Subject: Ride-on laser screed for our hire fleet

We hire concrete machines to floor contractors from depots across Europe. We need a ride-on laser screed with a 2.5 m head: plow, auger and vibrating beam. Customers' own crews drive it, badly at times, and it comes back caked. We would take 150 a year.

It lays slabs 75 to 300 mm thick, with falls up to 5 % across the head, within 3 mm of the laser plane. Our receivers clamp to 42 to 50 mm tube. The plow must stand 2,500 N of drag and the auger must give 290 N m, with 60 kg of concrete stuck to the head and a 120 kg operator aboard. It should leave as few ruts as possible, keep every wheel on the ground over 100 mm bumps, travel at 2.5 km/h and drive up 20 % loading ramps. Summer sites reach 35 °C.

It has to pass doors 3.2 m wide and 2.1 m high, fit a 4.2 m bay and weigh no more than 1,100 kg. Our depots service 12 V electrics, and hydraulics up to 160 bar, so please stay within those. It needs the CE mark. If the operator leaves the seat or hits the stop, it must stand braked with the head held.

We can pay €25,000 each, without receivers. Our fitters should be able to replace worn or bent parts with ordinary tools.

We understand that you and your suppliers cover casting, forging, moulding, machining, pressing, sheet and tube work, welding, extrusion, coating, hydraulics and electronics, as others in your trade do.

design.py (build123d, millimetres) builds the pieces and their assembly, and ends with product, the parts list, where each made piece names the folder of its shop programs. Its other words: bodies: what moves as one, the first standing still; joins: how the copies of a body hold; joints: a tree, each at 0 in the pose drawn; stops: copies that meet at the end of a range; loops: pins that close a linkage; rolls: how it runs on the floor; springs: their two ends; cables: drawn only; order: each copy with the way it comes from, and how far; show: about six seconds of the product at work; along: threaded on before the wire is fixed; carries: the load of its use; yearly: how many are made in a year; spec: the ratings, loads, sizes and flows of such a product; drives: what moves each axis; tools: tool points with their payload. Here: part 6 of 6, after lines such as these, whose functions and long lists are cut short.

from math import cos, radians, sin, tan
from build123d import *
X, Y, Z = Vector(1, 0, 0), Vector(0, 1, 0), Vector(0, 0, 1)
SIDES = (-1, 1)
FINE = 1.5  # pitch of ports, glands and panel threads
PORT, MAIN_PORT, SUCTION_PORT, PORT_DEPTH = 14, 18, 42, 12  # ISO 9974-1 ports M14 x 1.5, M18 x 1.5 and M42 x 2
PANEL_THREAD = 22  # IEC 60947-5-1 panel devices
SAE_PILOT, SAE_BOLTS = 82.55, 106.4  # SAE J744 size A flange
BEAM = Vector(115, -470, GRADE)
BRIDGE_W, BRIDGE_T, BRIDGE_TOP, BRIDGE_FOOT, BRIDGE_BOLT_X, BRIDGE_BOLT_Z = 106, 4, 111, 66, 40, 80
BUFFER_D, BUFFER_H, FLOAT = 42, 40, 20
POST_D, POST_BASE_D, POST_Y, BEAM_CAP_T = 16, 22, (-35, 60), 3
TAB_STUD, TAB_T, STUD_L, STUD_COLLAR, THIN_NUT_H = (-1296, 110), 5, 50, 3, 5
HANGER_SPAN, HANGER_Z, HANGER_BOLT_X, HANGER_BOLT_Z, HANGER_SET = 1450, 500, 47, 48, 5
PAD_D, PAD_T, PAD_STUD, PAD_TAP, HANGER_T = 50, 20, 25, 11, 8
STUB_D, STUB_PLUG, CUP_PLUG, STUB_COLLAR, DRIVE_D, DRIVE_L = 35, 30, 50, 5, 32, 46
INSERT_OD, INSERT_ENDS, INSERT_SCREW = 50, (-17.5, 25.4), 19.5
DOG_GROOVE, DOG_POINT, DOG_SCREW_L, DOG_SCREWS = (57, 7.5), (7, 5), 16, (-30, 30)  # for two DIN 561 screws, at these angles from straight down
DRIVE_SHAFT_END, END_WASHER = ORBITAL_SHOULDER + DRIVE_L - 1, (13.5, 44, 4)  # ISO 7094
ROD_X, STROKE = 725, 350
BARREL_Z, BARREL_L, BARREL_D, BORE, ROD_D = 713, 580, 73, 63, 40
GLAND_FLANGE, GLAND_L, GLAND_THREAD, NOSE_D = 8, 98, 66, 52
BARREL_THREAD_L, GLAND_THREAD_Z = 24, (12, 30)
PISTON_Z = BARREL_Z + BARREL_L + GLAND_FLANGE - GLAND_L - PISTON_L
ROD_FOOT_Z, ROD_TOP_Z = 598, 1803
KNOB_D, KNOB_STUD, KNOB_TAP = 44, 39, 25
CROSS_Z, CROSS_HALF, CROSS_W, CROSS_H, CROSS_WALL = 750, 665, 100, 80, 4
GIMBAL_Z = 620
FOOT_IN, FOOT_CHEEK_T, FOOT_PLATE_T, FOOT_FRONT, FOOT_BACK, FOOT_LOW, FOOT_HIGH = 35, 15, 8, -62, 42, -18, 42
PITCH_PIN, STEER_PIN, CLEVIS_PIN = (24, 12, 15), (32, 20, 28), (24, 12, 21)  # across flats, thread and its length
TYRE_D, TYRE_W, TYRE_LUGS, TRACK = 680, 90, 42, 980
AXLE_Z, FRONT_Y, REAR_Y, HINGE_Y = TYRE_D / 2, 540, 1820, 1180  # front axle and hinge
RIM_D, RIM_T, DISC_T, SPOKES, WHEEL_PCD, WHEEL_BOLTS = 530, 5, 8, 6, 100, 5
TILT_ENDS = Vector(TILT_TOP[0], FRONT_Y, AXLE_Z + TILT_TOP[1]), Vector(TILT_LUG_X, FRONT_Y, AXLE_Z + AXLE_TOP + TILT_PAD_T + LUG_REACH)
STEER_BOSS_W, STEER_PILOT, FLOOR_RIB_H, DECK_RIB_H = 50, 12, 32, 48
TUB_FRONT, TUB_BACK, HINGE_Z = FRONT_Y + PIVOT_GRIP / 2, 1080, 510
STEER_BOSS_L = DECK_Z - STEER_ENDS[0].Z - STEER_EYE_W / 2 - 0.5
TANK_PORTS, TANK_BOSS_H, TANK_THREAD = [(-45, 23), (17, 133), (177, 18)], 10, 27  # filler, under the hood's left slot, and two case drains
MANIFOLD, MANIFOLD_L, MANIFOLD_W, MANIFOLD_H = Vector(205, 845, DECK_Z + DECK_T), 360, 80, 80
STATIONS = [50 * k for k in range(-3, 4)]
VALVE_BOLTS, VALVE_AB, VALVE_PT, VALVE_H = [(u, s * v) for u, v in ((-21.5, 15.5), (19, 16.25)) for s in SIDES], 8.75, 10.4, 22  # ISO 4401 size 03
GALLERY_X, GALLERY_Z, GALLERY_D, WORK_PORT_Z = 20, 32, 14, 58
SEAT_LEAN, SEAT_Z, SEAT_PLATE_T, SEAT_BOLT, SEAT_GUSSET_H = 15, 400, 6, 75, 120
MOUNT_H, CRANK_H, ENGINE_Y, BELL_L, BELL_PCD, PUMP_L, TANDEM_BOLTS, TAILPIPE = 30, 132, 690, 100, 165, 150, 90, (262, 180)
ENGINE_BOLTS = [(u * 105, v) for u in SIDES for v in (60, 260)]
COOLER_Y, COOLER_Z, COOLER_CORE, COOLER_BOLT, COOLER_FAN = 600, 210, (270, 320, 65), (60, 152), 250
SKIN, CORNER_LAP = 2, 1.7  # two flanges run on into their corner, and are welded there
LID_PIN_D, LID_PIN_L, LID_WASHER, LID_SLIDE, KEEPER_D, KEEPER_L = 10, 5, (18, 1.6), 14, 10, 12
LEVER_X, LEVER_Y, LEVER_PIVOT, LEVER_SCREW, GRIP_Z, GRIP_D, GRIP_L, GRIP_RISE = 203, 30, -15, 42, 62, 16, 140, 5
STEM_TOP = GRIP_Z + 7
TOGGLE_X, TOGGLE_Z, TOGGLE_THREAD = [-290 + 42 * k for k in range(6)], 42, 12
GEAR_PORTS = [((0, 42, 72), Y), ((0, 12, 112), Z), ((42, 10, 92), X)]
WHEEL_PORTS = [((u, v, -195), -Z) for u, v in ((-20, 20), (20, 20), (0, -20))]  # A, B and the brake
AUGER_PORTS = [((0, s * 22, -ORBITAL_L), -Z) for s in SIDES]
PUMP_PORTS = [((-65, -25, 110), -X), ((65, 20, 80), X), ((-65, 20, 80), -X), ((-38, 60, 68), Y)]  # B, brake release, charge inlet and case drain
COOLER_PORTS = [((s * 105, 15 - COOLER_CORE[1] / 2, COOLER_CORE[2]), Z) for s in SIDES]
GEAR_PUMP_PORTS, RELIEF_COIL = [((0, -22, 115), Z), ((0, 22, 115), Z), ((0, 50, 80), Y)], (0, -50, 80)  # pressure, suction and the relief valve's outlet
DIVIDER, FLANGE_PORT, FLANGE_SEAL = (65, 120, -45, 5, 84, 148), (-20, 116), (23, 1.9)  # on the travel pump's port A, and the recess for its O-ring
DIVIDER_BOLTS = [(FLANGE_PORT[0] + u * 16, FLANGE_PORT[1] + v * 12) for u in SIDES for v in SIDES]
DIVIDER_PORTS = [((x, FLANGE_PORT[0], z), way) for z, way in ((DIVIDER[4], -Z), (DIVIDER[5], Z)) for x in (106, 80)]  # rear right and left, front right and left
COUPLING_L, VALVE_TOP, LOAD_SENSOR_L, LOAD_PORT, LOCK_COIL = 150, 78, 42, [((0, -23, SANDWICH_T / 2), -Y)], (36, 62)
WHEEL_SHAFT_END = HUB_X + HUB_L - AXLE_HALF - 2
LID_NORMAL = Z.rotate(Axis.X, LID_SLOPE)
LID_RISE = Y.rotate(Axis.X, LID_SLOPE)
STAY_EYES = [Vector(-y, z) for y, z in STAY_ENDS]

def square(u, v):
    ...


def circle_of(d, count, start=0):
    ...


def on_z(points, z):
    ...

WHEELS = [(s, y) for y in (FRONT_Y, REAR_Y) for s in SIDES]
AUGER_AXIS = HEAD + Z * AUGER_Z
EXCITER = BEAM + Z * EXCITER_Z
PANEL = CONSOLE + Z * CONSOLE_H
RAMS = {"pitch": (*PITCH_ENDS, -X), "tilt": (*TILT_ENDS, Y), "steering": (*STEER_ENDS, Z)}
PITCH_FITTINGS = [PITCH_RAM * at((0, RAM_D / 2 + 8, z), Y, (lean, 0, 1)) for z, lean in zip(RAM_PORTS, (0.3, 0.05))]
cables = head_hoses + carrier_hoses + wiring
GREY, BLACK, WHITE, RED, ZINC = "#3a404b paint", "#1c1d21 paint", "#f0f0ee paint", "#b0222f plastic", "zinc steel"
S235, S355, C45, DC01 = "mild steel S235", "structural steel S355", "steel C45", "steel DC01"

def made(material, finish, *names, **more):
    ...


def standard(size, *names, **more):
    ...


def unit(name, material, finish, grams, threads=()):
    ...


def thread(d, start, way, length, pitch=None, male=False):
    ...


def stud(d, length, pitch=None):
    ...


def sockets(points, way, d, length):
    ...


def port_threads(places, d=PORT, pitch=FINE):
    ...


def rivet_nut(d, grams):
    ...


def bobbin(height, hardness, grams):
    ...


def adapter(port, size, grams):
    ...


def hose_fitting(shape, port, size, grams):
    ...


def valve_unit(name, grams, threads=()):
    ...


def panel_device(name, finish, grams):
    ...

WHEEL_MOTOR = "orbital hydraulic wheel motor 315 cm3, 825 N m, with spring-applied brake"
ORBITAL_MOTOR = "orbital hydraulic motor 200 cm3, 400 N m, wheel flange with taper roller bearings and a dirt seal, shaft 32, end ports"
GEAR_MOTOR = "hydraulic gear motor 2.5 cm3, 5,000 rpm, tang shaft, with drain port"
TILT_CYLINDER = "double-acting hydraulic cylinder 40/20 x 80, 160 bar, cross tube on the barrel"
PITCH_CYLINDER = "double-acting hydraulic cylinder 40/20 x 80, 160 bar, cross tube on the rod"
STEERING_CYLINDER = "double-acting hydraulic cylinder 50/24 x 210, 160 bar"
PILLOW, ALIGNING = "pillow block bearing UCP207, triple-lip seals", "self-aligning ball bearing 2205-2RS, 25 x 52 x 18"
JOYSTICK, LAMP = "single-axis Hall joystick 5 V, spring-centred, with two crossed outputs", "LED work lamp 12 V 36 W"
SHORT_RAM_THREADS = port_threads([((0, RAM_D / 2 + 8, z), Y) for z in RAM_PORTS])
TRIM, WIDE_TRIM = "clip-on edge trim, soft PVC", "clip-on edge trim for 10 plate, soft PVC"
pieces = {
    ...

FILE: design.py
    **made(S355, ZINC, "Rod foot"),
    **made(S355, BLACK, "Barrel", threads=[thread(GLAND_THREAD, (0, 0, z), way, BARREL_THREAD_L, FINE) for z, way in ((0, Z), (BARREL_L, -Z))]),
    **made("ductile iron", BLACK, "Gland", threads=[thread(GLAND_THREAD, (0, 0, GLAND_THREAD_Z[0]), Z, GLAND_THREAD_Z[1] - GLAND_THREAD_Z[0], FINE, True)]),
    **made("ductile iron", "cast iron", "Piston"),
    **made("alloy steel 42CrMo4", "chrome", "Lift rod", threads=[thread(12, (0, 0, ROD_TOP_Z - PISTON_Z), -Z, KNOB_TAP)]),
    **made(C45, "blackened steel", "Mast knob", threads=[thread(12, (0, 0, 4), Z, KNOB_STUD - 4, male=True)]),
    **made(S355, GREY, "Inner cheek", "Outer cheek", threads=[thread(12, (-FOOT_CHEEK_T / 2, 0, 0), X, FOOT_CHEEK_T)]),
    **made(S355, GREY, "Steering boss", threads=[thread(20, (0, 0, STEER_PILOT), Z, STEER_BOSS_L - STEER_PILOT)]),
    **made(C45, ZINC, "Pitch pin", threads=[thread(12, (0, 0, 3), Z, PITCH_PIN[2] - 3, male=True)]),
    **made(C45, ZINC, "Fork pin", "Lug pin", "Tilt pin", threads=[thread(12, (0, 0, 3), Z, CLEVIS_PIN[2] - 3, male=True)]),
    **made("alloy steel 42CrMo4", ZINC, "Steering pin", threads=[thread(20, (0, 0, 4), Z, 24, male=True)]),
    **made(C45, ZINC, "Pivot pin", "Float post", "Auger coupling"),
    **made(C45, "blackened steel", "Exciter shaft", "Trunnion"),
    **made("phosphor bronze", "phosphor bronze", "Pivot bush", "Pitch bush"),
    **made("aluminium 6063-T6", GREY, "Vibrating beam"),
    **made("aluminium 5052-H32", GREY, "Beam cap"),
    **made("aluminium 6061-T6", "aluminium", "Manifold", "Lever grip"),
    **made(DC01, WHITE, "Hood", "Cowl prow", "Cowl side", "Door side", "Cowl back", "Service door", "Lid", "Console box", "Console top", "Hand guard"),
    **made(S235, WHITE, "Lid handle"),
    **made("FR4", "green", "Controller board"),

    # Every screw, pin and gland without a lock nut is set with medium threadlocker, which the joins leave out
    **standard("ISO4017 M6x12", "Cooler bolt", "Strap bolt", "Guard screw"),
    **standard("ISO4017 M6x16", "Latch bolt", "Sensor bolt", "Console bolt", "Fuel strap bolt", "Cover bolt", "Door bolt"),
    **standard("ISO4017 M6x60", "Clamp bolt"),
    **standard("ISO4017 M8x16", "Cowl bolt", "Cap screw", "Filter bolt"),
    **standard("ISO4017 M8x20", "Seat bolt", "Vibrator bolt", "Tank bolt", "Lamp bolt", "Shelf bolt", "Wing bolt"),
    **standard("ISO4017 M8x25", "Ear bolt"),
    **standard("ISO4017 M8x70", "Divider bolt"),
    **standard("ISO4017 M10x16", "Engine bolt"),
    **standard("ISO4017 M10x20", "Manifold bolt", "Hanger bolt", "Housing bolt"),
    **standard("ISO4017 M10x25", "Bell bolt", "Tandem bolt", "Collar bolt", "Lug bolt"),
    **standard("ISO4017 M10x30", "Bridge bolt", "Exciter bolt"),
    **standard("ISO4017 M10x80", "Float bolt"),
    **standard("ISO4017 M10x140", "Fork bolt"),
    **standard("ISO4017 M12x20", "Wheel bolt"),
    **standard("ISO4017 M12x25", "Cap bolt", "Motor bolt", "Plow bolt", "Coupling screw"),
    **standard("ISO4017 M12x30", "Pump bolt", "Drive bolt"),
    **standard("ISO4017 M12x120", "Jacking bolt"),
    **standard("ISO4032 M8", "Eye nut"),
    **standard("ISO4032 M12", "Jacking nut"),
    **standard("ISO4035 M10", "Setting nut"),
    **standard("ISO7040 M6", "Lid nut", "Console nut", "Sensor nut", "Cover nut"),
    **standard("ISO7040 M8", "Wing nut", "Tank nut", "Ear nut"),
    **standard("ISO7040 M10", "Fork nut", "Tab nut", "Lug nut", "Bridge nut", "Float nut"),
    **standard("ISO7040 M12", "Pin nut"),
    **standard("ISO7089 M10", "Hanger washer", "Bridge washer"),
    **standard("ISO7089 M12", "Plow washer", "Jacking washer", "Drive washer", "Pin washer"),
    **standard("ISO4762 M5x70", "Valve screw"),
    **standard("ISO4762 M5x110", "Long valve screw"),
    **standard("ISO7380 M6x12", "Hood screw", "Stay screw", finish=ZINC),
    **standard("ISO7380 M6x16", "Nose screw", finish=ZINC),
    **standard("ISO7380 M6x20", "Lid screw", finish=ZINC),
    **standard("ISO7045 M3x6", "Board screw"),
    **standard("TAPPING 4.8x13", "Panel screw", "Hinge screw"),
    **standard("ISO4026 M5x6", "Grip screw"),
    **standard("ISO4026 M6x25", "Foot screw"),
    **standard("ISO4026 M8x8", "Ring screw"),
    **standard("ISO4026 M8x20", "Weight screw"),
    **standard("ISO2338 10x55", "Piston pin"),
    **standard("STANDOFF M3x8", "Standoff"),
    **standard("ORING 57x3.5", "Bore seal"),
    **standard("ORING 39x3.5", "Seat seal"),
    **standard("ORING 18x2.5", "Divider seal"),
    "Rivet nut": rivet_nut(8, 5),
    "Small rivet nut": rivet_nut(6, 3),
    "Hanger nut": rivet_nut(10, 8),
    "Lid pin": unit("plain round spacer 10 x 5 for M6", "free-cutting steel 11SMnPb30", ZINC, 2),
    "Lid washer": unit("ISO 7093 large washer 6", S235, ZINC, 3),
    "Tab bolt": unit("ISO 13918 weld stud M10 x 50", S235, "steel", 28, [thread(10, (0, 0, STUD_COLLAR), Z, STUD_L - STUD_COLLAR, male=True)]),
    "Float washer": unit("ISO 7093 large washer 10", S235, ZINC, 12),
    "Exciter washer": unit("DIN 7349 thick washer 10", S235, ZINC, 12),
    "Block washer": unit("DIN 7349 thick washer 12", S235, ZINC, 27),
    "Conical washer": unit("DIN 6796 conical spring washer 10", "spring steel", ZINC, 6),
    "Coupling washer": unit("ISO 7094 extra large washer 12", S235, ZINC, 43),
    "Dog screw": unit("DIN 561 hexagon set screw with dog point M10 x 16", C45, ZINC, 15, stud(10, DOG_SCREW_L - DOG_POINT[1])),
    "Core plug": unit("DIN 443 core plug 60", DC01, ZINC, 50),
    "Cup seal": unit("DIN 3760 AS shaft seal 75 x 90 x 10, rubber-covered", "rubber NBR", "black rubber", 20),
    "Wear band": {**unit("guide tape 12 x 1.5, bronze-filled PTFE, cut for a 63 bore", "PTFE", "#6b5a45 plastic", 8), "flexible": True},
    "Auger flight": unit("sectional screw flighting 180 x 90 x 5, pitch 180, right hand, 14 turns", "wear steel 450 HB", GREY, 11500),
    "Exciter bearing": unit(ALIGNING, "bearing steel 100Cr6", "steel", 110),
    "Exciter bearing ring": unit(ALIGNING, "bearing steel 100Cr6", "steel", 50),
    "Rod bush": unit("ISO 3547 wrapped bush 40 x 44 x 50, PTFE-lined", "phosphor bronze", "phosphor bronze", 105),
    "Float bush": unit("plain polymer bush 16 x 18 x 25", "acetal (POM)", "#3c3c3c plastic", 2),
    "Eye bolt": unit("DIN 580 lifting eye M8", C45, ZINC, 55, stud(8, 13)),
    "Grease nipple": unit("DIN 71412 grease nipple M6", S235, ZINC, 3, stud(6, 6)),
    "Scraper": unit("polyurethane rod wiper 40 x 48 x 4/7", "TPU", "black plastic", 3),
    "Rod seal": unit("polyurethane U-cup rod seal 40 x 48 x 5.7, 400 bar", "TPU", "#2c62b0 plastic", 3),
    "Piston seal": unit("polyurethane double-acting piston seal 63 x 52 x 4, 400 bar", "TPU", "#2c62b0 plastic", 5),
    "Hanger pad": bobbin(PAD_T, 40, 115),
    "Engine mount": bobbin(MOUNT_H, 55, 135),
    "Buffer": unit("hollow rubber spring 42, free length 42", "rubber NR", "black rubber", 45),
    "Float cushion": unit("rubber washer 16 x 30 x 4", "rubber NR", "black rubber", 2),
    "Grommet": unit("sealing grommet for a 40 hole, three ways", "rubber EPDM", "black rubber", 12),
    "Petrol grommet": unit("rubber grommet for a 20 hole", "rubber NBR", "black rubber", 2),
    "Drain grommet": unit("push-in rubber grommet for a 20 hole in 6 plate", "rubber NBR", "black rubber", 3),
    "Console seal": unit("T-section enclosure gasket, joined to a ring", "rubber EPDM", "black rubber", 65),
    "Cooler seal": unit("self-adhesive EPDM foam strip 12 x 8, joined to a frame", "foam", "black rubber", 15),
    "Hose grommet": unit("rubber grommet for a 70 hole", "rubber EPDM", "black rubber", 20),
    "Tyre": unit("solid lug tyre 680 x 90, vulcanised onto its rim", "rubber NR", "#232426 rubber", 12000),
    "Wheel motor": unit(WHEEL_MOTOR, "cast iron", BLACK, 13500, sockets(on_z(circle_of(SAE_BOLTS, 4, 45), 0), -Z, 12, 16) + port_threads(WHEEL_PORTS)),
    "Wheel motor shaft": unit(WHEEL_MOTOR, "alloy steel 42CrMo4", "steel", 900, sockets([(0, 0, WHEEL_SHAFT_END)], -Z, 12, 24)),
    "Auger motor": unit(ORBITAL_MOTOR, "cast iron", BLACK, 6200, port_threads(AUGER_PORTS, MAIN_PORT)),
    "Auger motor shaft": unit(ORBITAL_MOTOR, "alloy steel 42CrMo4", "steel", 900, sockets([(0, 0, DRIVE_SHAFT_END)], -Z, 12, 24)),
    "Vibrator motor": unit(GEAR_MOTOR, "aluminium 6061-T6", "aluminium", 2100, port_threads(GEAR_PORTS)),
    "Vibrator motor shaft": unit(GEAR_MOTOR, "alloy steel 42CrMo4", "steel", 40),
    "Pitch cylinder": unit(PITCH_CYLINDER, S355, BLACK, 1600, SHORT_RAM_THREADS),
    "Pitch cylinder rod": unit(PITCH_CYLINDER, C45, "blackened steel", 900),
    "Tilt cylinder": unit(TILT_CYLINDER, S355, BLACK, 1900, SHORT_RAM_THREADS),
    "Tilt cylinder rod": unit(TILT_CYLINDER, C45, "chrome", 600),
    "Steering cylinder": unit(STEERING_CYLINDER, S355, BLACK, 3600),
    "Steering cylinder rod": unit(STEERING_CYLINDER, C45, "chrome", 1600),
    "Pillow block": unit(PILLOW, "cast iron", GREY, 1300),
    "Pillow block ring": unit(PILLOW, "bearing steel 100Cr6", "steel", 300, [thread(8, (STUB_D / 2, 0, INSERT_SCREW), X, (INSERT_OD - STUB_D) / 2)]),
    "Engine": unit("air-cooled vee-twin petrol engine 23 kW at 3,600 rpm, 12 V starter, 25 A alternator, with governor, throttle and choke levers and silencer", "aluminium A380", "#55585c paint", 60000,
                   sockets(on_z(ENGINE_BOLTS, -CRANK_H), Z, 10, PAD_STUD + 3) + sockets([(u, 0, v) for u, v in circle_of(BELL_PCD, 4, 45)], Y, 10, 18)),

    "Bell housing": unit("bell housing, engine to SAE A", "aluminium A356", "aluminium", 1400, sockets(on_z(circle_of(SAE_BOLTS, 2), BELL_L), -Z, 12, 19)),
    "Jaw coupling": unit("jaw coupling size 28, with keyed bores 25.4 and 19", "aluminium 6061-T6", "aluminium", 600),
    "Travel pump": unit("variable axial piston pump 10 cm3, 12 V proportional control, with charge pump, brake valve and a flange face at port A", "cast iron", BLACK, 11000,
                        sockets(on_z(circle_of(TANDEM_BOLTS, 2), PUMP_L), -Z, 10, 18) + sockets([(DIVIDER[0], y, z) for y, z in DIVIDER_BOLTS], -X, 8, 17) + port_threads(PUMP_PORTS)),
    "Flow divider": unit("four-way flow divider and combiner 4 x 9 L/min, with slip orifices for steering and a flange inlet for an O-ring", S355, ZINC, 1100, port_threads(DIVIDER_PORTS)),
    "Gear pump": unit("gear pump 17 cm3, with a proportional relief valve to 160 bar, 12 V 1.5 A, that has its own tank port", "aluminium 6061-T6", "aluminium", 3900,
                      port_threads(GEAR_PUMP_PORTS[::2], MAIN_PORT) + port_threads(GEAR_PUMP_PORTS[1:2], SUCTION_PORT, 2)),
    "Cylinder valve": valve_unit("proportional valve 12 V 1.5 A, 12 L/min, A and B to tank when centred", 2000),
    "Float valve": valve_unit("proportional valve 12 V 1.5 A, 12 L/min, float centre", 2000),
    "Motor valve": valve_unit("proportional valve 12 V 1.5 A, 32 L/min at 10 bar, motor spool", 2000),
    "Vibrator valve": valve_unit("solenoid valve 12 V 1.5 A, on and off, motor spool", 1500),
    "Compensator plate": valve_unit("sandwich pressure compensator 10 bar, with load shuttle and gauge port", 1100, port_threads(LOAD_PORT)),
    "Regulator plate": valve_unit("sandwich flow regulator in P, pressure-compensated, fixed at 13 L/min", 1100),
    "Check plate": valve_unit("sandwich pilot checks in A and B", 1100),
    "Relief plate": valve_unit("sandwich port reliefs in A and B", 1300),
    "Lock plate": valve_unit("sandwich poppet valve in A and B, shut without current, 12 V 1.5 A", 1400),
    "Load sensor": unit("pressure sensor 250 bar, 12 V, output 0.5 to 4.5 V, stud M14 x 1.5 with its sealing ring", "stainless steel 304", "stainless steel", 60, stud(PORT, 10, FINE)),
    "Gallery plug": unit("ISO 9974-4 port plug M18 x 1.5, with its sealing ring", S235, ZINC, 35, stud(MAIN_PORT, 10, FINE)),
    "Filler": unit("filler breather M27 x 2, with a dipstick", "PA6", "black plastic", 90, stud(TANK_THREAD, 12, 2)),
    "Drain plug": unit("magnetic drain plug M27 x 2, with its sealing ring", S235, ZINC, 110, stud(TANK_THREAD, 12, 2)),
    "Drain elbow": unit("tank elbow M27 x 2 with a down tube", S235, ZINC, 260, stud(TANK_THREAD, 12, 2)),
    "Return filter": unit("flanged tank-top return filter 100 L/min, 10 micron, with gasket and temperature sender", "aluminium A380", "aluminium", 1300),
    "Suction strainer": unit("suction elbow M42 x 2 with strainer, bore 35", S235, ZINC, 900, stud(SUCTION_PORT, 12, 2)),
    "Oil cooler": unit("oil cooler 11 kW at 50 K, with suction fan 12 V 120 W", "aluminium 3003-H14", BLACK, 7500, sockets(on_z(square(*COOLER_BOLT), 0), Z, 6, 12) + port_threads(COOLER_PORTS, MAIN_PORT)),
    "Port adapter": adapter(PORT, "10L", 30),
    "Large adapter": adapter(MAIN_PORT, "15L", 55),
    "Hose end": hose_fitting("straight", PORT, "10L", 60),
    "Large hose end": hose_fitting("straight", MAIN_PORT, "15L", 130),
    "Hose elbow": hose_fitting("90 degree", PORT, "10L", 85),
    "Large hose elbow": hose_fitting("90 degree", MAIN_PORT, "15L", 170),
    "Hose clamp": unit("six-way hose clamp, for 14 hose", "PP", "#5d8f7c plastic", 85),
    "Mixed hose clamp": unit("six-way hose clamp, with two ways for 18 hose and four for 14", "PP", "#5d8f7c plastic", 80),
    "Fuel tank": unit("petrol tank 16 L with cap and tap", "HDPE", "black plastic", 2200),
    "Battery": unit("sealed lead-acid battery 12 V 45 Ah, with terminal covers", "PP", "black plastic", 12500),
    "Relay box": unit("sealed fuse and relay box 12 V 40 A, four relays and a current sensor", "PA6", "black plastic", 350),
    "Seat": unit("low-back operator's seat with presence switch", "PVC", "black plastic", 6500, sockets(on_z(square(SEAT_BOLT, SEAT_BOLT), 0), Z, 8, 18)),
    "Lamp": unit(LAMP, "aluminium A380", BLACK, 380),
    "Lamp lens": unit(LAMP, "PC", "#dcdcd4 plastic", 25),
    "Frame inclinometer": unit("two-axis inclinometer 12 V, RS-485, in a sealed case", "aluminium A380", "#b9bbb8 paint", 520),
    "Head inclinometer": unit("two-axis inclinometer 12 V, RS-485", "aluminium A380", "#b9bbb8 paint", 120),
    "Receiver socket": panel_device("sealed 7-pole socket for a laser receiver", "black plastic", 40),
    "Key switch": panel_device("key switch 12 V 20 A", "black plastic", 70),
    "Warning lamp": panel_device("amber warning lamp 12 V 1 W", "#d89a3a plastic", 40),
    "Stop button": panel_device("latching emergency stop button, two contacts, 10 A", "red plastic", 55),
    "Throttle control": panel_device("twist-lock throttle knob with Bowden cable", "black plastic", 160),
    "Choke control": panel_device("pull knob for a choke, with Bowden cable", "black plastic", 130),
    "Panel nut": unit("panel nut M22 x 1.5", "PA6", "black plastic", 3, [thread(PANEL_THREAD, (0, 0, 0), Z, 6, FINE)]),
    "Toggle switch": unit("sealed three-position toggle switch, 12 V 10 A", "PA6", "black plastic", 25, [thread(TOGGLE_THREAD, (0, 0, -SKIN), Z, 9 + SKIN, 0.75, True)]),
    "Toggle nut": unit("panel nut M12 x 0.75", "brass C360", "chrome", 1.4, [thread(TOGGLE_THREAD, (0, 0, 0), Z, 3, 0.75)]),
    "Joystick": unit(JOYSTICK, "PA6", "black plastic", 200),
    "Joystick stem": unit(JOYSTICK, "stainless steel 304", "stainless steel", 60, [thread(8, (0, 0, STEM_TOP), -Z, 20, male=True)]),
    "Display": unit("sealed graphic display with keys, 12 V 3 W", "ABS", "black plastic", 260),
    "Console hinge": unit("butt hinge 40", S235, WHITE, 40),
    "Console catch": unit("toggle catch", S235, ZINC, 35),
    "Console stay": unit("telescopic lid stay 188 to 290, self-locking", "stainless steel 304", "stainless steel", 90, sockets(STAY_EYES, Z, 6, 11)),
    "Lid latch": unit("rubber draw latch", "rubber EPDM", "black rubber", 60),
    "Latch keeper": unit("keeper for a rubber draw latch, with an M6 stud", S235, ZINC, 10, stud(6, 11)),
    "Lid stop": unit("rubber buffer 42 x 20 with an M6 stud", "rubber NR", "black rubber", 35, stud(6, 11)),
    "Front trim": unit(TRIM, "TPE", RED, 70),
    "Side trim": unit(TRIM, "TPE", RED, 55),
    "Slot trim": unit(TRIM, "TPE", RED, 50),
    "Gate trim": unit(TRIM, "TPE", RED, 85),
    "Axle window trim": unit(WIDE_TRIM, "TPE", "black plastic", 85),
    "Hinge window trim": unit(WIDE_TRIM, "TPE", "black plastic", 50),
    "Notch trim": unit(WIDE_TRIM, "TPE", "black plastic", 55),
}


def copies(*items):
    """Names of copies: "Lid" is the first, ("Rail", 2) the first two, ("Tyre", 3, 4) the third to the fourth."""
    names = []
    for item in items:
        name, *span = (item, 1) if isinstance(item, str) else item
        names += [f"{name}-{k}" for k in range(span[0] if len(span) > 1 else 1, span[-1] + 1)]
    return names


def nth(k, *items):
    """The k-th set of copies, where a set has one of each name, or as many as ("Bolt", 4) says."""
    counts = [(item, 1) if isinstance(item, str) else item for item in items]
    return copies(*[(name, (k - 1) * n + 1, k * n) for name, n in counts])


def joined(how, first, others):
    return [[first, other, how] for other in others]


def put(way, travel, *groups):
    """One step for each list of copies."""
    return [{"put": [group] if isinstance(group, str) else group, "from": tuple(Vector(way).normalized()), "travel": travel} for group in groups]


def along(path, *groups):
    return [{"put": [group] if isinstance(group, str) else group, "path": [tuple(move) for move in path]} for group in groups]


def aside(name, first, steps, way, travel):
    """A group that is built on the bench, and then goes in."""
    return [{"group": name, "steps": [{"put": [first] if isinstance(first, str) else first}, *steps]}, *put(way, travel, "@" + name)]


WHEEL_NAMES = ["front left wheel", "front right wheel", "rear left wheel", "rear right wheel"]
ROD_SET = ("Lift rod", "Piston", "Piston pin", "Wear band", "Mast arm", "Mast boss", "Mast tube", "Mast gusset", "Mast knob", "Seat seal", "Piston seal", "Rod foot", "Foot screw")
bodies = {
    "front frame": [],
    "front axle": copies("Axle beam", ("Axle end", 2), ("Wheel motor", 2), ("Motor bolt", 8), "Pivot boss", ("Pivot bush", 2), "Grease nipple", "Tilt pad", ("Ram lug", 2),
                         ("Lug pin", 2, 2), ("Pin washer", 5, 5), ("Pin nut", 5, 5), "Hose grommet"),
    "rear frame": copies(
        ("Pivot boss", 2, 2), ("Pivot bush", 3, 4), ("Grease nipple", 2, 2), ("Steering boss", 2, 2), ("Steering pin", 2, 2), ("Axle beam", 2, 2), ("Axle end", 3, 4), ("Wheel motor", 3, 4),
        ("Motor bolt", 9, 16), "Deck", ("Deck rib", 2), ("Rail", 2), ("Rail cap", 2), "Tail tube", ("Spine web", 2), "Seat post", ("Seat gusset", 2), "Seat plate", "Seat", ("Seat bolt", 4), ("Engine mount", 4), "Engine", ("Engine bolt", 4),
        "Jaw coupling", "Bell housing", ("Bell bolt", 4), "Travel pump", ("Pump bolt", 2), "Flow divider", "Divider seal", ("Divider bolt", 4), "Gear pump", ("Tandem bolt", 2), "Battery tray", "Battery", "Battery strap", "Relay box", "Tank shelf",
        ("Shelf bolt", 4), "Oil cooler", ("Cooler bolt", 4), "Fuel tray", "Petrol grommet", "Drain grommet", "Fuel tank", "Fuel strap", ("Strap bolt", 4), ("Fuel strap bolt", 2), "Cowl prow", "Door side", "Cowl side", "Cowl back", ("Cowl bolt", 6), "Gate trim",
        ("Service door", 2), ("Door bolt", 8), "Throttle control", "Choke control", "Cooler seal", ("Large adapter", 5, 7), ("Large hose elbow", 5, 7), ("Lashing ear", 2),
        ("Rivet nut", 3, 12), ("Small rivet nut", 7, 17), ("Hose grommet", 2, 2), ("Nose screw", 2), ("Lid pin", 2), ("Lid washer", 2), "Latch keeper", "Console seal", "Console stay", ("Stay screw", 2),
        ("Lid strap", 2), "Lid", "Lid handle", ("Lid screw", 2), "Lid latch", "Latch bolt", "Lid stop", ("Lid nut", 6), "Console box", ("Console bolt", 4), ("Console nut", 4),
        ("Standoff", 6), "Controller board", ("Board screw", 6), "Grommet", ("Toggle switch", 6), ("Toggle nut", 6), "Console top", ("Hand guard", 2), ("Joystick", 2), "Display", ("Panel screw", 6),
        "Key switch", "Warning lamp", "Stop button", ("Panel nut", 5), ("Console hinge", 2), "Console catch", ("Hinge screw", 6)),
    **{name: nth(k, "Wheel motor shaft", "Wheel hub", "Wheel disc", "Wheel rim", "Tyre", ("Wheel bolt", WHEEL_BOLTS)) + nth(k + 2, "End cap", "Cap bolt") for k, name in enumerate(WHEEL_NAMES, 1)},
    **{f"{name} {part}": copies(f"{name.capitalize()} cylinder{end}") for name in ("tilt", "steering") for part, end in (("barrel", ""), ("rod", " rod"))},
    "left rod": nth(1, *ROD_SET),
    "right rod": nth(2, *ROD_SET),
    "right barrel": nth(2, "Barrel", "Barrel collar", "Port block", "Long pipe", "Short pipe", ("Gland", 2), ("Bore seal", 2), ("Rod seal", 2), ("Rod bush", 2), ("Scraper", 2), ("Port adapter", 2), ("Hose end", 2)) + copies(("Trunnion", 2)),
    "yoke": copies("Yoke tube", ("Inner cheek", 2), ("Outer cheek", 2), ("Foot plate", 4), ("Yoke lug", 2), ("Yoke ear", 2), ("Ear bolt", 2), ("Ear nut", 2),
                   ("Pitch pin", 4), ("Fork pin", 3), ("Pin washer", 3), ("Pin nut", 3)),
    "pitch barrel": copies("Pitch cylinder", ("Port adapter", 6, 7), ("Hose elbow", 2)),
    "pitch rod": copies("Pitch cylinder rod"),
    "head": copies(
        "Auger cover", ("Cover flange", 2), "Cover rib", ("Cover web", 4), "Left housing", "Right housing", "Housing band", "End lip", "Motor wall", ("Pivot bracket", 4), "Eye bolt", "Eye nut",
        "Short brace", "Long brace", "Cover bolt", "Cover nut", ("Pitch bush", 4), "Lug plate", ("Lug bolt", 2), ("Lug nut", 2), ("Pin washer", 4, 4), ("Float guide", 4), ("Float bush", 4),
        ("Ram lug", 3, 4), "Lug pin", ("Pin nut", 4, 4), "Head inclinometer", ("Sensor bolt", 3, 4), "Plow", ("Plow end", 2), "Plow tab", ("Plow spacer", 4), ("Plow washer", 4), ("Plow bolt", 4),
        ("Sensor nut", 2), "Tab bolt", "Setting nut", "Tab nut", "Wing", "Wing gusset", ("Wing bolt", 3), ("Wing nut", 3), "Pillow block", ("Jacking bolt", 2), ("Jacking nut", 6),
        ("Jacking washer", 2), ("Block washer", 4), ("Drive washer", 2), ("Drive bolt", 2), "Auger motor", ("Large adapter", 2), ("Large hose elbow", 2), ("Hanger plate", 2), ("Hanger cheek", 4), ("Hanger web", 2),
        ("Hanger pad", 8), ("Hanger washer", 8), ("Hanger bolt", 8), ("Hanger nut", 8)),
    "auger": copies("Auger tube", "Auger flight", "Idle stub", "Drive stub", "Pillow block ring", "Ring screw", "Auger coupling", "Coupling washer", "Coupling screw", "Auger motor shaft",
                    "Cup seal", "Core plug", ("Dog screw", 2), ("Grease nipple", 3, 3)),
    "beam": copies(
        "Vibrating beam", ("Bridge", 2), ("Bridge bolt", 8), ("Bridge nut", 8), ("Float post", 4), ("Buffer", 4), ("Float washer", 4), ("Float bolt", 4), ("Float nut", 4), "Exciter plate",
        ("Beam cap", 2), ("Bridge shim", 4), ("Exciter shim", 2), ("Float cushion", 4), ("Bridge washer", 8), ("Exciter washer", 6), ("Conical washer", 14),
        ("Exciter bar", 2), ("Exciter bolt", 6), ("Guard post", 2), ("Exciter housing", 2), ("Housing bolt", 4), ("Exciter bearing", 2), "Bearing cap", ("Cap screw", 2), "Vibrator motor",
        ("Vibrator bolt", 2), "Exciter guard", ("Guard screw", 4), ("Port adapter", 5, 5), ("Port adapter", 8, 9), ("Hose end", 5, 5), ("Hose elbow", 3, 4)),
    "exciter": copies("Exciter shaft", "Exciter weight", "Weight screw", ("Exciter bearing ring", 2), "Vibrator motor shaft"),
    "left lever": nth(1, "Joystick stem", "Lever grip", "Grip screw"),
    "right lever": nth(2, "Joystick stem", "Lever grip", "Grip screw"),
}

# All welds are MIG fillets or butts
joins = [
    *[j for side in copies(("Side plate", 2)) for j in joined("weld", side, copies(("Axle bulkhead", 2), "Hinge bulkhead", "Tub floor", "Cross beam"))],
    *joined("weld", "Hinge bulkhead-1", copies(("Hinge lug", 2), "Tub floor")),
    *joined("weld", "Tub floor-1", copies(("Axle bulkhead", 2, 2), "Steering boss")),
    *joined("weld", "Cross beam-1", copies(("Fork plate", 2), ("Fork plate", 4, 4), ("Fork sleeve", 4))),
    *[j for rib in copies(("Floor rib", 2)) for j in joined("weld", rib, copies("Tub floor", "Steering boss", "Hinge bulkhead"))],
    *[j for rib in copies(("Deck rib", 2)) for j in joined("weld", rib, ["Deck-1", "Steering boss-2", "Axle beam-2"])],
    *joined("weld", "Axle beam-1", copies("Pivot boss", "Tilt pad")),
    *joined("weld", "Tilt pad-1", copies(("Ram lug", 2))),
    *joined("weld", "Deck-1", copies(("Rail", 2), "Tail tube", ("Spine web", 2), ("Pivot boss", 2, 2), ("Steering boss", 2, 2), ("Axle beam", 2, 2), "Battery tray")),
    *joined("weld", "Axle beam-2", copies(("Lashing ear", 2))),
    *joined("weld", "Pivot boss-2", copies(("Spine web", 2))),
    *joined("weld", "Tail tube-1", copies(("Rail", 2), "Seat post")),
    ["Seat post-1", "Seat plate-1", "weld"],
    *[j for gusset in copies(("Seat gusset", 2)) for j in joined("weld", gusset, copies("Seat post", "Tail tube", "Deck"))],
    *joined("weld", "Tank shell-1", copies("Tank base", ("Tank end", 2), ("Tank boss", 3), "Suction boss", "Filter ring")),
    *joined("weld", "Tank base-1", copies(("Tank end", 2), ("Tank boss", 4, 4))),
    *[j for side in copies("Door side", "Cowl side") for j in joined("weld", side, copies("Cowl prow", "Cowl back"))],
    ["Lid-1", "Lid handle-1", "weld"],
    *joined("weld", "Console top-1", copies(("Hand guard", 2))),
    *joined("weld", "Yoke tube-1", copies(("Inner cheek", 2), ("Yoke lug", 2), ("Yoke ear", 2))),
    *joined("weld", "Auger cover-1", copies(("Cover flange", 2), "Cover rib", "Short brace", "Long brace", ("Pivot bracket", 4), ("Cover web", 4), ("Plow spacer", 4))),
    *joined("weld", "Short brace-1", ["Cover web-3", "Cover web-1"]),
    *joined("weld", "Long brace-1", ["Cover web-2", "Cover web-4"]),
    *joined("weld", "Lug plate-1", copies(("Ram lug", 3, 4))),
    *joined("weld", "Left housing-1", copies("Cover flange", "End lip", "Tab bolt")),
    *joined("weld", "Right housing-1", copies(("Cover flange", 2, 2), "Housing band", "Motor wall")),
    *joined("weld", "Plow-1", copies(("Plow end", 2), "Plow tab")),
    ["Wing-1", "Wing gusset-1", "weld"],
    *joined("weld", "Auger tube-1", copies("Auger flight", "Idle stub", "Drive stub")),
    *joined("weld", "Exciter plate-1", copies(("Exciter bar", 2), ("Guard post", 2))),
    *joined("weld", "Vibrating beam-1", copies(("Beam cap", 2))),
    *joined("press", "Console box-1", copies(("Standoff", 6), "Grommet")),
    *joined("press", "Barrel collar-2", copies(("Trunnion", 2))),
    ["Exciter shaft-1", "Exciter bearing ring-2", "press"],
    *joined("press", "Drive stub-1", copies("Cup seal", "Core plug")),
    ["Console box-1", "Console seal-1", "glue"],
    ["Tank shelf-1", "Cooler seal-1", "glue"],
    *joined("clamp", "Hood-1", copies("Front trim", ("Side trim", 2), ("Slot trim", 2))),
    ["Cowl prow-1", "Gate trim-1", "clamp"],
    *joined("clamp", "Hinge bulkhead-1", copies("Hinge window trim", "Notch trim")),
    *joined("crimp", "Auger cover-1", copies(("Hanger nut", 8))),
    *joined("crimp", "Cross beam-1", copies(("Rivet nut", 2), ("Small rivet nut", 6))),
    *joined("crimp", "Rail-1", copies(("Rivet nut", 3, 5))),
    *joined("crimp", "Rail-2", copies(("Rivet nut", 6, 10))),
    *joined("crimp", "Tank shelf-1", copies(("Rivet nut", 11, 12), ("Small rivet nut", 7, 8))),
    *joined("crimp", "Door side-1", copies(("Small rivet nut", 9, 13))),
    *joined("crimp", "Cowl back-1", copies(("Small rivet nut", 14, 17))),
    # The lid lifts off for fuel, engine oil and battery, once its latch is unhooked
    *joined("rests", "Lid-1", copies("Door side", "Cowl side", ("Lid strap", 2))),
]
for k in (1, 2):
    joins += [
        [*nth(k, "Axle bulkhead", "Tilt boss"), "weld"],
        [*nth(k, "Axle bulkhead", "Axle window trim"), "clamp"],
        *joined("weld", f"Rail cap-{k}", nth(k, "Rail", "Spine web")),
        [*nth(k, "Exciter housing", "Exciter bearing"), "press"],
        *joined("weld", f"Axle beam-{k}", nth(k, ("Axle end", 2))),
        *joined("press", f"Pivot boss-{k}", nth(k, ("Pivot bush", 2))),
        *joined("weld", f"Barrel-{k}", nth(k, "Barrel collar", "Port block", "Long pipe", "Short pipe")),
        *joined("weld", f"Port block-{k}", nth(k, "Long pipe", "Short pipe")),
        [*nth(k, "Lift rod", "Piston pin"), "press"],
        *joined("weld", f"Mast arm-{k}", nth(k, "Mast boss", "Mast tube", "Mast gusset")),
        [*nth(k, "Mast tube", "Mast gusset"), "weld"],
        *[j for cheek in nth(k, "Inner cheek", "Outer cheek") for j in joined("weld", cheek, nth(k, ("Foot plate", 2)))],
        *joined("weld", f"Hanger plate-{k}", nth(k, ("Hanger cheek", 2), "Hanger web")),
        *joined("weld", f"Hanger web-{k}", nth(k, ("Hanger cheek", 2), ("Float guide", 2))),
    ]
for k in (1, 2, 3, 4):
    joins += [[*nth(k, "Wheel rim", "Wheel disc"), "weld"], [*nth(k, "Wheel rim", "Tyre"), "glue"]]
    joins += [[*nth(k, seat, bush), "press"] for seat, bush in (("Gland", "Rod bush"), ("Pivot bracket", "Pitch bush"), ("Float guide", "Float bush"))]


def joint(name, kind, on, moves, point, axis, span=None, **more):
    return {"name": name, "type": kind, "on": on, "moves": moves, "at": tuple(Vector(point)), "axis": tuple(axis.normalized()), **({"range": span} if span else {}), **more}


RAM_LINKS = {"pitch": ("head", "yoke", [-40, 40]), "tilt": ("front frame", "front axle", [-40, 40]), "steering": ("front frame", "rear frame", [-115, 95])}
# Either lift runs its whole stroke wherever the other stands, and the links are free at the 14 degrees that this gives.
#   In work the controller takes the head's roll less the frame's from the two inclinometers, and stops the leading lift at 5 degrees.
joints = [
    joint("steering", "hinge", "front frame", "rear frame", (0, HINGE_Y, HINGE_Z), Z, [-30, 30]),
    joint("tilt", "hinge", "front frame", "front axle", (0, FRONT_Y, AXLE_Z), Y, [-8, 8]),
    *[joint(name, "hinge", "front axle" if y == FRONT_Y else "rear frame", name, (s * TRACK / 2, y, AXLE_Z), X) for name, (s, y) in zip(WHEEL_NAMES, WHEELS)],
    joint("left lift", "slide", "front frame", "left rod", (-ROD_X, 0, CROSS_Z), Z, [-STROKE, 0]),
    joint("trunnion", "hinge", "front frame", "right barrel", (ROD_X, 0, CROSS_Z), Y),
    joint("right lift", "slide", "right barrel", "right rod", (ROD_X, 0, CROSS_Z), Z, [-STROKE, 0]),
    joint("cross slope", "hinge", "left rod", "yoke", (-ROD_X, 0, GIMBAL_Z), Y),
    joint("pitch", "hinge", "yoke", "head", (0, 0, GIMBAL_Z), X, [-8, 8]),
    joint("auger", "hinge", "head", "auger", AUGER_AXIS, X),
    joint("float", "slide", "head", "beam", BEAM + Z * BRIDGE_TOP, Z, [0, FLOAT], holds_by="load"),
    joint("exciter", "hinge", "beam", "exciter", EXCITER, X),
    *[joint(f"{side} lever", "hinge", "rear frame", f"{side} lever", PANEL + Vector(s * LEVER_X, LEVER_Y, LEVER_PIVOT), X, [-20, 20], holds_by="hand")
      for side, s in zip(("left", "right"), SIDES)],
]
loops = [{"between": ["right rod", "yoke"], "at": (ROD_X, 0, GIMBAL_Z), "axis": tuple(Y)}]
for name, (a, b, pin) in RAMS.items():
    base, moved, stroke = RAM_LINKS[name]
    joints += [joint(f"{name} barrel", "hinge", base, f"{name} barrel", a, pin), joint(f"{name} rod", "slide", f"{name} barrel", f"{name} rod", b, b - a, stroke)]
    loops += [{"between": [f"{name} rod", moved], "at": tuple(b), "axis": tuple(pin)}]


def drive(name, by, rated, peak, speed, brake):
    return {"joint": name, "by": by, "rated": rated, "peak": peak, "speed": speed, "brake": brake}


# Rated at 110 bar and peak at 160, on the smaller side of each piston; pilot checks are the cylinders' brakes, and the tilt cylinder's is its lock valve.
# The rigid rear axle is the lighter one, so it is a rear wheel that the tilt cylinder lifts, at 2.0 kN m: it keeps the frame level where that wheel crosses a rut,
#   or steps it over a form with the head raised. A front wheel climbs a form by itself, on the floating axle.
# The pitch cylinder's port reliefs open at 43 bar behind its piston and 57 before it: 5.4 kN either way, which the head's links bear.
drives = [
    *[drive(name, nth(k, "Wheel motor", "Wheel motor shaft"), 480, 700, 156, True) for k, name in enumerate(WHEEL_NAMES, 1)],
    drive("steering", copies("Steering cylinder", "Steering cylinder rod"), 2400, 3500, 15, True),
    drive("tilt", copies("Tilt cylinder", "Tilt cylinder rod"), 2500, 3600, 3, True),
    drive("left lift", nth(1, "Barrel", "Piston"), 19000, 28000, 60, True),
    drive("right lift", nth(2, "Barrel", "Piston"), 19000, 28000, 60, True),
    drive("pitch", copies("Pitch cylinder", "Pitch cylinder rod"), 1000, 1450, 2, True),
    drive("auger", copies("Auger motor", "Auger motor shaft"), 290, 400, 900, False),
    drive("exciter", copies("Vibrator motor", "Vibrator motor shaft"), 3.7, 5.4, 30000, False),
]


def wheel_drives(first):
    """Two motors go up into an axle and out through its ends; hubs follow."""
    steps = []
    for k, s in enumerate(SIDES, first):
        steps += along([X * -s * 100, Z * -200], nth(k, "Wheel motor", "Wheel motor shaft"))
        steps += put(X * s, 80, nth(k, ("Motor bolt", 4)), nth(k, "Wheel hub"), nth(k + 2, "End cap"), nth(k + 2, "Cap bolt"))
    return steps


def pivot_bushes(k, way):
    return put(-way, 60, f"Pivot bush-{2 * k - 1}") + put(way, 60, f"Pivot bush-{2 * k}")


def lift_cylinder(k, s):
    inward, (low, high) = X * -s, (2 * k - 1, 2 * k)
    piston = aside(f"piston {k}", f"Piston-{k}", put(Z, 40, f"Piston seal-{k}", f"Seat seal-{k}"), Z, 670)
    return [
        *put(-Z, 100, f"Barrel collar-{k}"),
        *aside(f"pipework {k}", f"Port block-{k}", put(Z, 30, f"Long pipe-{k}") + put(-Z, 30, f"Short pipe-{k}"), inward, 40),
        *aside(f"rod {k}", f"Lift rod-{k}", piston + put(-Y, 70, f"Piston pin-{k}") + put(-Z, 600, f"Wear band-{k}"), Z, 750),
        *[step for n, way, travel in ((low, -Z, 230), (high, Z, 650))
          for step in aside(f"gland {n}", f"Gland-{n}", put(-way, 70, f"Bore seal-{n}", f"Rod bush-{n}") + put(way, 40, f"Rod seal-{n}", f"Scraper-{n}"), way, travel)],
        *put(inward, 30, nth(k, ("Port adapter", 2)), nth(k, ("Hose end", 2))),
    ]


def direction(place):
    return place.z_axis.direction


order = [
    # Front frame
    {"put": copies("Tub floor")},
    *put(-Y, 50, "Axle bulkhead-2"), *put(Y, 50, "Hinge bulkhead-1", copies(("Hinge lug", 2))), *put(-Z, 60, "Steering boss-1", copies(("Floor rib", 2))), *put(-Y, 60, "Tilt boss-2"),
    *put(-X, 50, "Side plate-1"), *put(X, 50, "Side plate-2"),
    *aside("front bulkhead", "Axle bulkhead-1", put(Y, 50, "Tilt boss-1"), Z, 420),
    *aside("cross beam", "Cross beam-1", put(-Y, 110, copies(("Fork sleeve", 4)), "Fork plate-1") + put(Y, 50, ["Fork plate-2", "Fork plate-4"]), Z, 100),
    *put(Z, 30, copies(("Rivet nut", 2), ("Small rivet nut", 6), ("Hose grommet", 3, 3), "Notch trim")),
    *put(-Y, 30, copies(("Axle window trim", 2), "Hinge window trim")),
    *aside("oil tank", "Tank base-1", [
        *put(Z, 30, "Tank shell-1"), *put(-X, 30, "Tank end-1"), *put(X, 30, "Tank end-2"), *put(Z, 30, copies(("Tank boss", 3), "Suction boss", "Filter ring")),
        *put(-Z, 30, "Tank boss-4", "Drain plug-1"), *put(Z, 220, "Suction strainer-1", copies(("Drain elbow", 2)), "Return filter-1", copies("Filler", ("Filter bolt", 4)))], Z, 300),
    *put(Z, 300, copies(("Tank bolt", 4))), *put(-Z, 20, copies(("Tank nut", 4))),
    # Front axle
    *aside("front axle", "Axle beam-1", [
        *put(-Y, 200, "Pivot boss-1"), *put(-X, 30, "Axle end-1"), *put(X, 30, "Axle end-2"), *put(Z, 30, "Tilt pad-1", copies(("Ram lug", 2)), "Hose grommet-1"),
        *pivot_bushes(1, -Y), *put(-Z, 30, "Grease nipple-1"), *wheel_drives(1),
        *put(TILT_ENDS[0] - TILT_ENDS[1], 60, copies("Tilt cylinder", "Tilt cylinder rod")), *put(-Y, 80, "Lug pin-2"), *put(Y, 40, "Pin washer-5", "Pin nut-5")], -Z, 450),
    *put(-Y, 230, "Pivot pin-1"), *put(-Y, 250, "Tilt pin-1"), *put(Y, 40, "End cap-1", "Cap bolt-1"), *put(Y, 25, "Pin washer-6", "Pin nut-6"),
    # Rear frame
    *aside("rear frame", "Deck-1", [
        *put(Z, 200, "Pivot boss-2"), *put(Z, 80, copies(("Rail", 2)), copies(("Rail cap", 2)), "Tail tube-1", "Seat post-1", copies(("Seat gusset", 2)), "Seat plate-1", "Battery tray-1"), 
        *put(Z, 180, "Spine web-1", "Spine web-2"), *put(-Z, 60, "Steering boss-2", copies(("Deck rib", 2))),
        *aside("rear axle", "Axle beam-2", put(-X, 30, "Axle end-3") + put(X, 30, "Axle end-4"), -Z, 60), *put(Z, 80, copies(("Lashing ear", 2))),
        *put(Z, 30, "Hose grommet-2", "Drain grommet-1"), *put(-X, 20, copies(("Rivet nut", 3, 5))), *put(X, 20, copies(("Rivet nut", 6, 8))), *put(Z, 20, copies(("Rivet nut", 9, 10))),
        *pivot_bushes(2, Z), *put(-Y, 30, "Grease nipple-2"), *wheel_drives(3)], Y, 200),
    *put(Z, 230, "Pivot pin-2"), *put(-Z, 40, "End cap-2", "Cap bolt-2"),
    # Valves and steering cylinder
    *aside("valve block", "Manifold-1", [
        *put(-Y, 30, copies(("Gallery plug", 2))), *put(Y, 30, copies(("Large adapter", 8, 9))),
        *put(-X, 30, copies(("Large adapter", 3, 3), ("Port adapter", 10, 15)), copies(("Hose elbow", 5, 10))),
        *put(X, 30, copies(("Large adapter", 4, 4), ("Port adapter", 16, 21)), copies(("Hose elbow", 11, 16))),
        *put(Z, 130, copies("Compensator plate", "Regulator plate", ("Check plate", 2), ("Relief plate", 3)), copies(("Check plate", 3, 4), "Lock plate"),
             copies(("Cylinder valve", 4), "Float valve", "Motor valve", "Vibrator valve"), copies(("Valve screw", 16), ("Long valve screw", 12)))], Z, 300),
    *put(-Z, 30, copies(("Manifold bolt", 2))), *put(Y, 70, copies(("Large hose end", 2))), *along([Y * -80, Z * 250], "Load sensor-1"),
    *[step for k, s in enumerate(SIDES, 3) for step in along([X * s * 9, Y * -120, Z * 300], f"Large hose elbow-{k}")],
    *put(-Z, 60, copies("Steering cylinder", "Steering cylinder rod"), copies(("Steering pin", 2))),
    # Wheels
    *[step for k, (s, _) in enumerate(WHEELS, 1) for step in
      aside(f"wheel {k}", f"Wheel rim-{k}", put(X * s, 100, f"Wheel disc-{k}", f"Tyre-{k}"), X * s, 120) + put(X * s, 30, nth(k, ("Wheel bolt", WHEEL_BOLTS)))],
    # Power unit
    *put(Z, 100, "Relay box-1", copies(("Strap bolt", 3, 4))),
    *aside("power unit", "Engine-1", put(-Z, 30, copies(("Engine mount", 4))) + put(-Y, 110, "Jaw coupling-1", "Bell housing-1") + put(-Y, 27, copies(("Bell bolt", 4))) + put(-Y, 60, "Travel pump-1")
           + put(-Y, 31, copies(("Pump bolt", 2))) + put(-Y, 26, "Gear pump-1", copies(("Tandem bolt", 2))) + put(-Y, 30, "Large adapter-7", "Large hose elbow-7")
           + aside("divider", "Flow divider-1", put(-X, 20, "Divider seal-1"), X, 80) + put(X, 80, copies(("Divider bolt", 4))), Z, 200),
    *put(-Z, 40, copies(("Engine bolt", 4))),
    *aside("shelf", "Tank shelf-1", [
        *put(-Z, 20, copies(("Rivet nut", 11, 12))), *put(Z, 20, copies(("Small rivet nut", 7, 8))), *put(-X, 100, "Oil cooler-1"), *put(X, 20, copies(("Cooler bolt", 4)), "Cooler seal-1"),
        *put(-X, 30, copies(("Large adapter", 5, 6)), copies(("Large hose elbow", 5, 6)))], Z, 400),
    *put(-Z, 30, copies(("Shelf bolt", 3, 4))), *put(Z, 320, copies(("Shelf bolt", 2))),
    *aside("fuel tray", "Fuel tray-1", put(Y, 20, "Petrol grommet-1"), Z, 100), *put(Z, 320, "Fuel tank-1", "Fuel strap-1", copies(("Fuel strap bolt", 2))),
    # Cowl and console
    *aside("cowl", "Cowl prow-1", [
        *put(Y, 50, copies("Door side", "Cowl side"), "Cowl back-1"), *put(-Z, 200, "Gate trim-1"), *put(Y, 30, copies(("Lid strap", 2))), *put(-Y, 20, copies(("Nose screw", 2))),
        *put(Y, 20, copies(("Lid nut", 2))), *put(-X, 20, copies(("Small rivet nut", 9, 13))),
        *put(Y, 50, copies(("Small rivet nut", 14, 17), "Throttle control", "Choke control")), *put(-Y, 45, copies(("Panel nut", 4, 5)))], Z, 650),
    *put(-X, 20, copies(("Cowl bolt", 3), "Service door"), copies(("Door bolt", 4))), *put(X, 20, copies(("Cowl bolt", 4, 6))), *put(Y, 20, "Service door-2", copies(("Door bolt", 5, 8))),
    *aside("console box", "Console box-1", [
        *put(-Z, 20, copies(("Standoff", 6))), *put(Z, 90, "Grommet-1", "Controller board-1", copies(("Board screw", 6))), *put(-Y, 30, copies(("Toggle switch", 6))), *put(Y, 30, copies(("Toggle nut", 6))),
        *put(Y, 50, "Stop button-1"), *put(-Y, 45, "Panel nut-3"), *put(Z, 20, "Console seal-1")], Z, 50),
    *put(Z, 20, copies(("Console bolt", 4))), *put(-Z, 20, copies(("Console nut", 4))), *put(-X, 30, "Console stay-1"), *put(X, 20, "Stay screw-1"),
    *aside("console top", "Console top-1", [
        *put(Z, 70, copies(("Hand guard", 2)), nth(1, "Joystick", "Joystick stem"), nth(2, "Joystick", "Joystick stem"), copies("Display", "Key switch", "Warning lamp"),
             copies(("Panel screw", 6)), copies(("Lever grip", 2))),
        *[step for k, s in enumerate(SIDES, 1) for step in put((X * s).rotate(Axis.Y, s * GRIP_RISE), 15, f"Grip screw-{k}")], *put(-Z, 45, copies(("Panel nut", 2)))], Z, 60),
    *put(-Y, 20, copies(("Console hinge", 2)), copies(("Hinge screw", 4))), *put(Y, 20, "Console catch-1", copies(("Hinge screw", 5, 6))), *put(X, 20, "Stay screw-2"),
    *put(Z, 650, "Battery-1", "Battery strap-1", copies(("Strap bolt", 2))),
    {"group": "lid", "steps": [
        {"put": copies("Lid")}, *put(Z, 30, "Lid handle-1"), *put(X, 20, "Lid stop-1"), *put(-X, 20, "Lid nut-4", "Latch keeper-1"), *put(X, 20, "Lid nut-3"),
        *put(LID_NORMAL, 20, copies(("Lid screw", 2))), *put(-LID_NORMAL, 25, copies(("Lid pin", 2)), copies(("Lid washer", 2)), copies(("Lid nut", 5, 6)))]},
    *along([LID_RISE * LID_SLIDE, LID_NORMAL * 100], "@lid"), *put(-X, 30, "Lid latch-1", "Latch bolt-1"),
    *put(Z, 30, "Seat-1"), *put(-Z, 30, copies(("Seat bolt", 4))),
    # Hood and what stands on the cross beam
    *aside("hood", "Hood-1", put(-Y, 20, "Front trim-1") + put(-X, 20, "Side trim-1") + put(X, 20, "Side trim-2") + put(Z, 20, copies(("Slot trim", 2))), Z, 200),
    *put(Z, 20, copies(("Hood screw", 4))),
    *put(Z, 60, nth(1, "Lamp", "Lamp lens"), nth(2, "Lamp", "Lamp lens"), copies("Frame inclinometer", "Mixed hose clamp", "Hose clamp"), copies(("Lamp bolt", 2), ("Sensor bolt", 2), ("Clamp bolt", 4))),
    *put(-X, 50, "Receiver socket-1"), *put(X, 50, "Receiver socket-2"),
    # Elevation cylinders
    *aside("left cylinder", "Barrel-1", lift_cylinder(1, -1), -X, 200),
    *put(-Y, 30, copies(("Collar bolt", 4))), *put(Y, 30, copies(("Collar bolt", 5, 8))),
    *aside("right cylinder", "Barrel-2", lift_cylinder(2, 1) + put(-Y, 30, "Trunnion-1") + put(Y, 30, "Trunnion-2"), -Y, 150),
    *put(-Y, 140, "Fork plate-3", copies(("Fork bolt", 4))), *put(Y, 20, copies(("Fork nut", 4))),
    *[step for k in (1, 2) for step in aside(f"mast {k}", f"Mast arm-{k}", put(-Z, 50, f"Mast boss-{k}", f"Mast tube-{k}", f"Mast gusset-{k}"), Z, 520)],
    *put(Z, 50, copies(("Mast knob", 2))),
    # Lower cross member
    *put(-Z, 60, copies(("Rod foot", 2))), *put(-Y, 40, copies(("Foot screw", 2))),
    *aside("yoke", "Yoke tube-1", [
        *put(-Y, 60, copies(("Yoke lug", 2)), copies(("Yoke ear", 2))),
        *[step for k, s in enumerate(SIDES, 1) for step in put(X * -s, 30, f"Ear bolt-{k}") + put(X * s, 20, f"Ear nut-{k}")],
        *[step for k, s in enumerate(SIDES, 1) for step in put(X * s, 30, f"Inner cheek-{k}", nth(k, ("Foot plate", 2)), f"Outer cheek-{k}")]], -Z, 160),
    *put(-Y, 140, copies(("Fork pin", 2))), *put(Y, 30, copies(("Pin washer", 2)), copies(("Pin nut", 2))),
    # Head
    *aside("head", "Auger cover-1", [
        *put(Z, 200, "Cover rib-1", copies(("Pivot bracket", 4))), *put(Y, 30, copies(("Plow spacer", 4))),
        *put(-Z, 200, copies(("Cover web", 4)), copies("Short brace", "Long brace")),
        *put(-X, 30, "Cover flange-1", "Left housing-1", "End lip-1"), *put(X, 30, "Cover flange-2", "Right housing-1"), *put(Z, 200, "Housing band-1"), *put(-Z, 200, "Motor wall-1"),
        *put(Z, 30, "Tab bolt-1"), *put(X, 20, copies(("Pitch bush", 4))), *aside("pitch clevis", "Lug plate-1", put(-Y, 30, copies(("Ram lug", 3, 4))), -Y, 30),
        *put(-Y, 30, copies(("Lug bolt", 2), "Cover bolt", ("Hanger nut", 8))), *put(Y, 20, copies(("Lug nut", 2), "Cover nut")),
        *put(Z, 30, copies("Eye bolt", "Head inclinometer"), copies(("Sensor bolt", 3, 4))), *put(-Z, 20, copies("Eye nut", ("Sensor nut", 2))),
        *put(-Y, 30, copies(("Hanger pad", 8))),
        *[step for k in (1, 2) for step in aside(
            f"hanger {k}", f"Hanger plate-{k}", put(-Y, 30, f"Hanger web-{k}", nth(k, ("Hanger cheek", 2))) + put(Z, 60, nth(k, ("Float guide", 2)), nth(k, ("Float bush", 2))), -Y, 30)],
        *put(-Y, 40, copies(("Hanger washer", 8)), copies(("Hanger bolt", 8))),
        *aside("wing", "Wing-1", put(Z, 30, "Wing gusset-1"), -Y, 30), *put(-Y, 20, copies(("Wing bolt", 3))), *put(Y, 20, copies(("Wing nut", 3))),
        *put(Z, 50, "Setting nut-1"), *aside("plow", "Plow-1", put(-X, 30, "Plow end-1") + put(X, 30, "Plow end-2") + put(-Y, 30, "Plow tab-1"), Z, 250),
        *put(Y, 50, copies(("Plow washer", 4)), copies(("Plow bolt", 4))), *put(Z, 40, "Tab nut-1"),
        *aside("auger", "Auger tube-1", [
            *aside("drive cup", "Drive stub-1", put(-X, 20, "Core plug-1"), X, 60), *put(-X, 60, "Idle stub-1"), *put(-X, 2650, "Auger flight-1"), *put(X, 20, "Cup seal-1"),
            *put(-X, 60, copies("Pillow block", "Pillow block ring")), *put(Y, 12, "Ring screw-1"), *put(-Z, 130, copies(("Block washer", 2)), copies(("Jacking bolt", 2))),
            *put(Z, 110, copies(("Block washer", 3, 4)), copies(("Jacking nut", 2)), copies(("Jacking nut", 3, 4)))], -Z, 230),
        *put(Z, 40, copies(("Jacking washer", 2)), copies(("Jacking nut", 5, 6))),
        *aside("auger drive", copies("Auger motor", "Auger motor shaft"), put(-X, 60, "Auger coupling-1", "Coupling washer-1", "Coupling screw-1"), X, 260),
        *put(X, 35, copies(("Drive washer", 2)), copies(("Drive bolt", 2)), copies(("Large adapter", 2)), copies(("Large hose elbow", 2))),
        *[step for k, angle in enumerate(DOG_SCREWS, 1) for step in put((-Z).rotate(Axis.X, angle), 70, f"Dog screw-{k}")], *put(-Z, 60, "Grease nipple-3")], -Z, 160),
    *put(-X, 30, ["Pitch pin-1", "Pitch pin-3"]), *put(X, 30, ["Pitch pin-2", "Pitch pin-4"]),
    *put(-Y, 100, copies("Pitch cylinder", "Pitch cylinder rod")), *put(X, 140, "Fork pin-3"), *put(X, 75, "Lug pin-1"), *put(-X, 30, copies(("Pin washer", 3, 4)), copies(("Pin nut", 3, 4))),
    *put(direction(PITCH_FITTINGS[0]), 20, copies(("Port adapter", 6, 7)), copies(("Hose elbow", 2))),
    # Vibrating beam
    *aside("beam", "Vibrating beam-1", [
        *put(-X, 20, "Beam cap-1"), *put(X, 20, "Beam cap-2"), *put(Z, 40, copies(("Exciter shim", 2), ("Bridge shim", 4))),
        *aside("exciter", "Exciter plate-1", [
            *put(-Z, 30, copies(("Exciter bar", 2))), *put(Z, 30, copies(("Guard post", 2))),
            *aside("rotor", "Exciter shaft-1", [
                *put(X, 100, "Exciter weight-1"), *put(-Z, 40, "Weight screw-1"),
                *[step for k, s in enumerate(SIDES, 1) for step in put(X * s, 30, nth(k, "Exciter bearing", "Exciter bearing ring"), f"Exciter housing-{k}")]], Z, 150),
            *put(-Z, 30, copies(("Housing bolt", 4))), *put(-X, 20, "Bearing cap-1", copies(("Cap screw", 2))),
            *put(X, 30, copies("Vibrator motor", "Vibrator motor shaft")), *put(X, 130, copies(("Vibrator bolt", 2))),
            *put(Z, 140, "Exciter guard-1"), *put(-Y, 20, copies(("Guard screw", 2))), *put(Y, 20, copies(("Guard screw", 3, 4))),
            *put(Z, 20, "Port adapter-5", "Hose end-5"), *put(X, 20, "Port adapter-8", "Hose elbow-3"), *put(Y, 20, "Port adapter-9", "Hose elbow-4")], Z, 60),
        *[step for k, s in enumerate(SIDES, 1) for step in put(Y * s, 35, *[nth(k, (name, 3)) for name in ("Exciter washer", "Conical washer", "Exciter bolt")])],
        *put(Z, 60, copies(("Bridge", 2))),
        *[step for first, s in enumerate(SIDES, 1) for step in
          put(Y * s, 35, [f"Conical washer-{k + 6}" for k in range(first, 9, 2)], [f"Bridge bolt-{k}" for k in range(first, 9, 2)])
          + along([Y * -s * 25, X * 120], *[[f"Bridge {part}-{k}" for k in range(first, 9, 2)] for part in ("washer", "nut")])],
        *put(Z, 60, copies(("Float post", 4)), copies(("Buffer", 4)))], -Z, 100),
    *put(Z, 90, copies(("Float cushion", 4)), copies(("Float washer", 4)), copies(("Float bolt", 4))), *along([Z * -23, Y * -8, X * 120], copies(("Float nut", 4))),
]

# From the rear mouth of each gallery to its port under the first valve
flows = [{"of": "hydraulic oil", "bar": bar, "bore": 5, "in": tuple(MANIFOLD + Vector(s * GALLERY_X, MANIFOLD_L / 2 - 5, GALLERY_Z)),
          "out": tuple(MANIFOLD + Vector(s, STATIONS[0] + s * VALVE_PT, MANIFOLD_H - 3))} for s, bar in zip(SIDES, (160, 5))]

product = {
    "name": "Ride-on concrete laser screed, 2.5 m head",
    "yearly": 150,
    "pieces": pieces,
    "bodies": bodies,
    "joins": joins,
    "joints": joints,
    "loops": loops,
    "drives": drives,
    "stops": [
        *[{"joint": f"{side} lift", "at": end, "between": [f"Piston-{k}", f"Gland-{2 * k - (end < 0)}"]} for k, side in enumerate(("left", "right"), 1) for end in (-STROKE, 0)],
        {"joint": "float", "at": 0, "between": ["Float cushion-1", "Float guide-1"]},
        {"joint": "float", "at": FLOAT, "between": ["Float post-1", "Float guide-1"]},
    ],
    "springs": [{"copy": f"Buffer-{k}", "from": ["beam", tuple(foot)], "to": ["head", tuple(foot + Z * BUFFER_H)]}
                for k, foot in enumerate((BEAM + Vector(s * HANGER_SPAN / 2, y, BRIDGE_TOP) for s in SIDES for y in POST_Y), 1)],
    "rolls": {"along": (0, 1, 0), "wheels": [[name, f"Tyre-{k}"] for k, name in enumerate(WHEEL_NAMES, 1)]},
    "cables": cables,
    "order": order,
    "tools": [{"on": "Vibrating beam-1", "at": tuple(BEAM), "payload_kg": 60}],  # concrete that clings to the head
    "carries": [{"on": ["Seat-1"], "newtons": 1200}],
    "show": [
        {"move": {"left lift": -250, "right lift": -250, "pitch": 3}, "seconds": 1.3},
        {"move": {"roll": 500, "auger": 1080, "exciter": 5400, "left lift": -230, "right lift": -270, "pitch": 0, "float": 10, "left lever": -15}, "seconds": 2, "steady": True},
        {"move": {"roll": 900, "auger": 1800, "exciter": 9000, "left lift": -260, "right lift": -240, "float": 4}, "seconds": 1.4, "steady": True},
        {"move": {"left lift": 0, "right lift": 0, "float": 0, "steering": 25, "left lever": 0, "right lever": 15}, "seconds": 1.4},
        {"move": {"steering": 0, "right lever": 0}, "seconds": 0.8},
    ],
    "spec": {"grams": 900000, "volts": 12, "flows": flows,
             "loads": [{"joint": "auger", "newton_metres": 290}, {"in": "Barrel-1", "bar": 160}, {"on": "Plow-1", "newtons": 2500, "way": (0, -1, 0)}]},
}
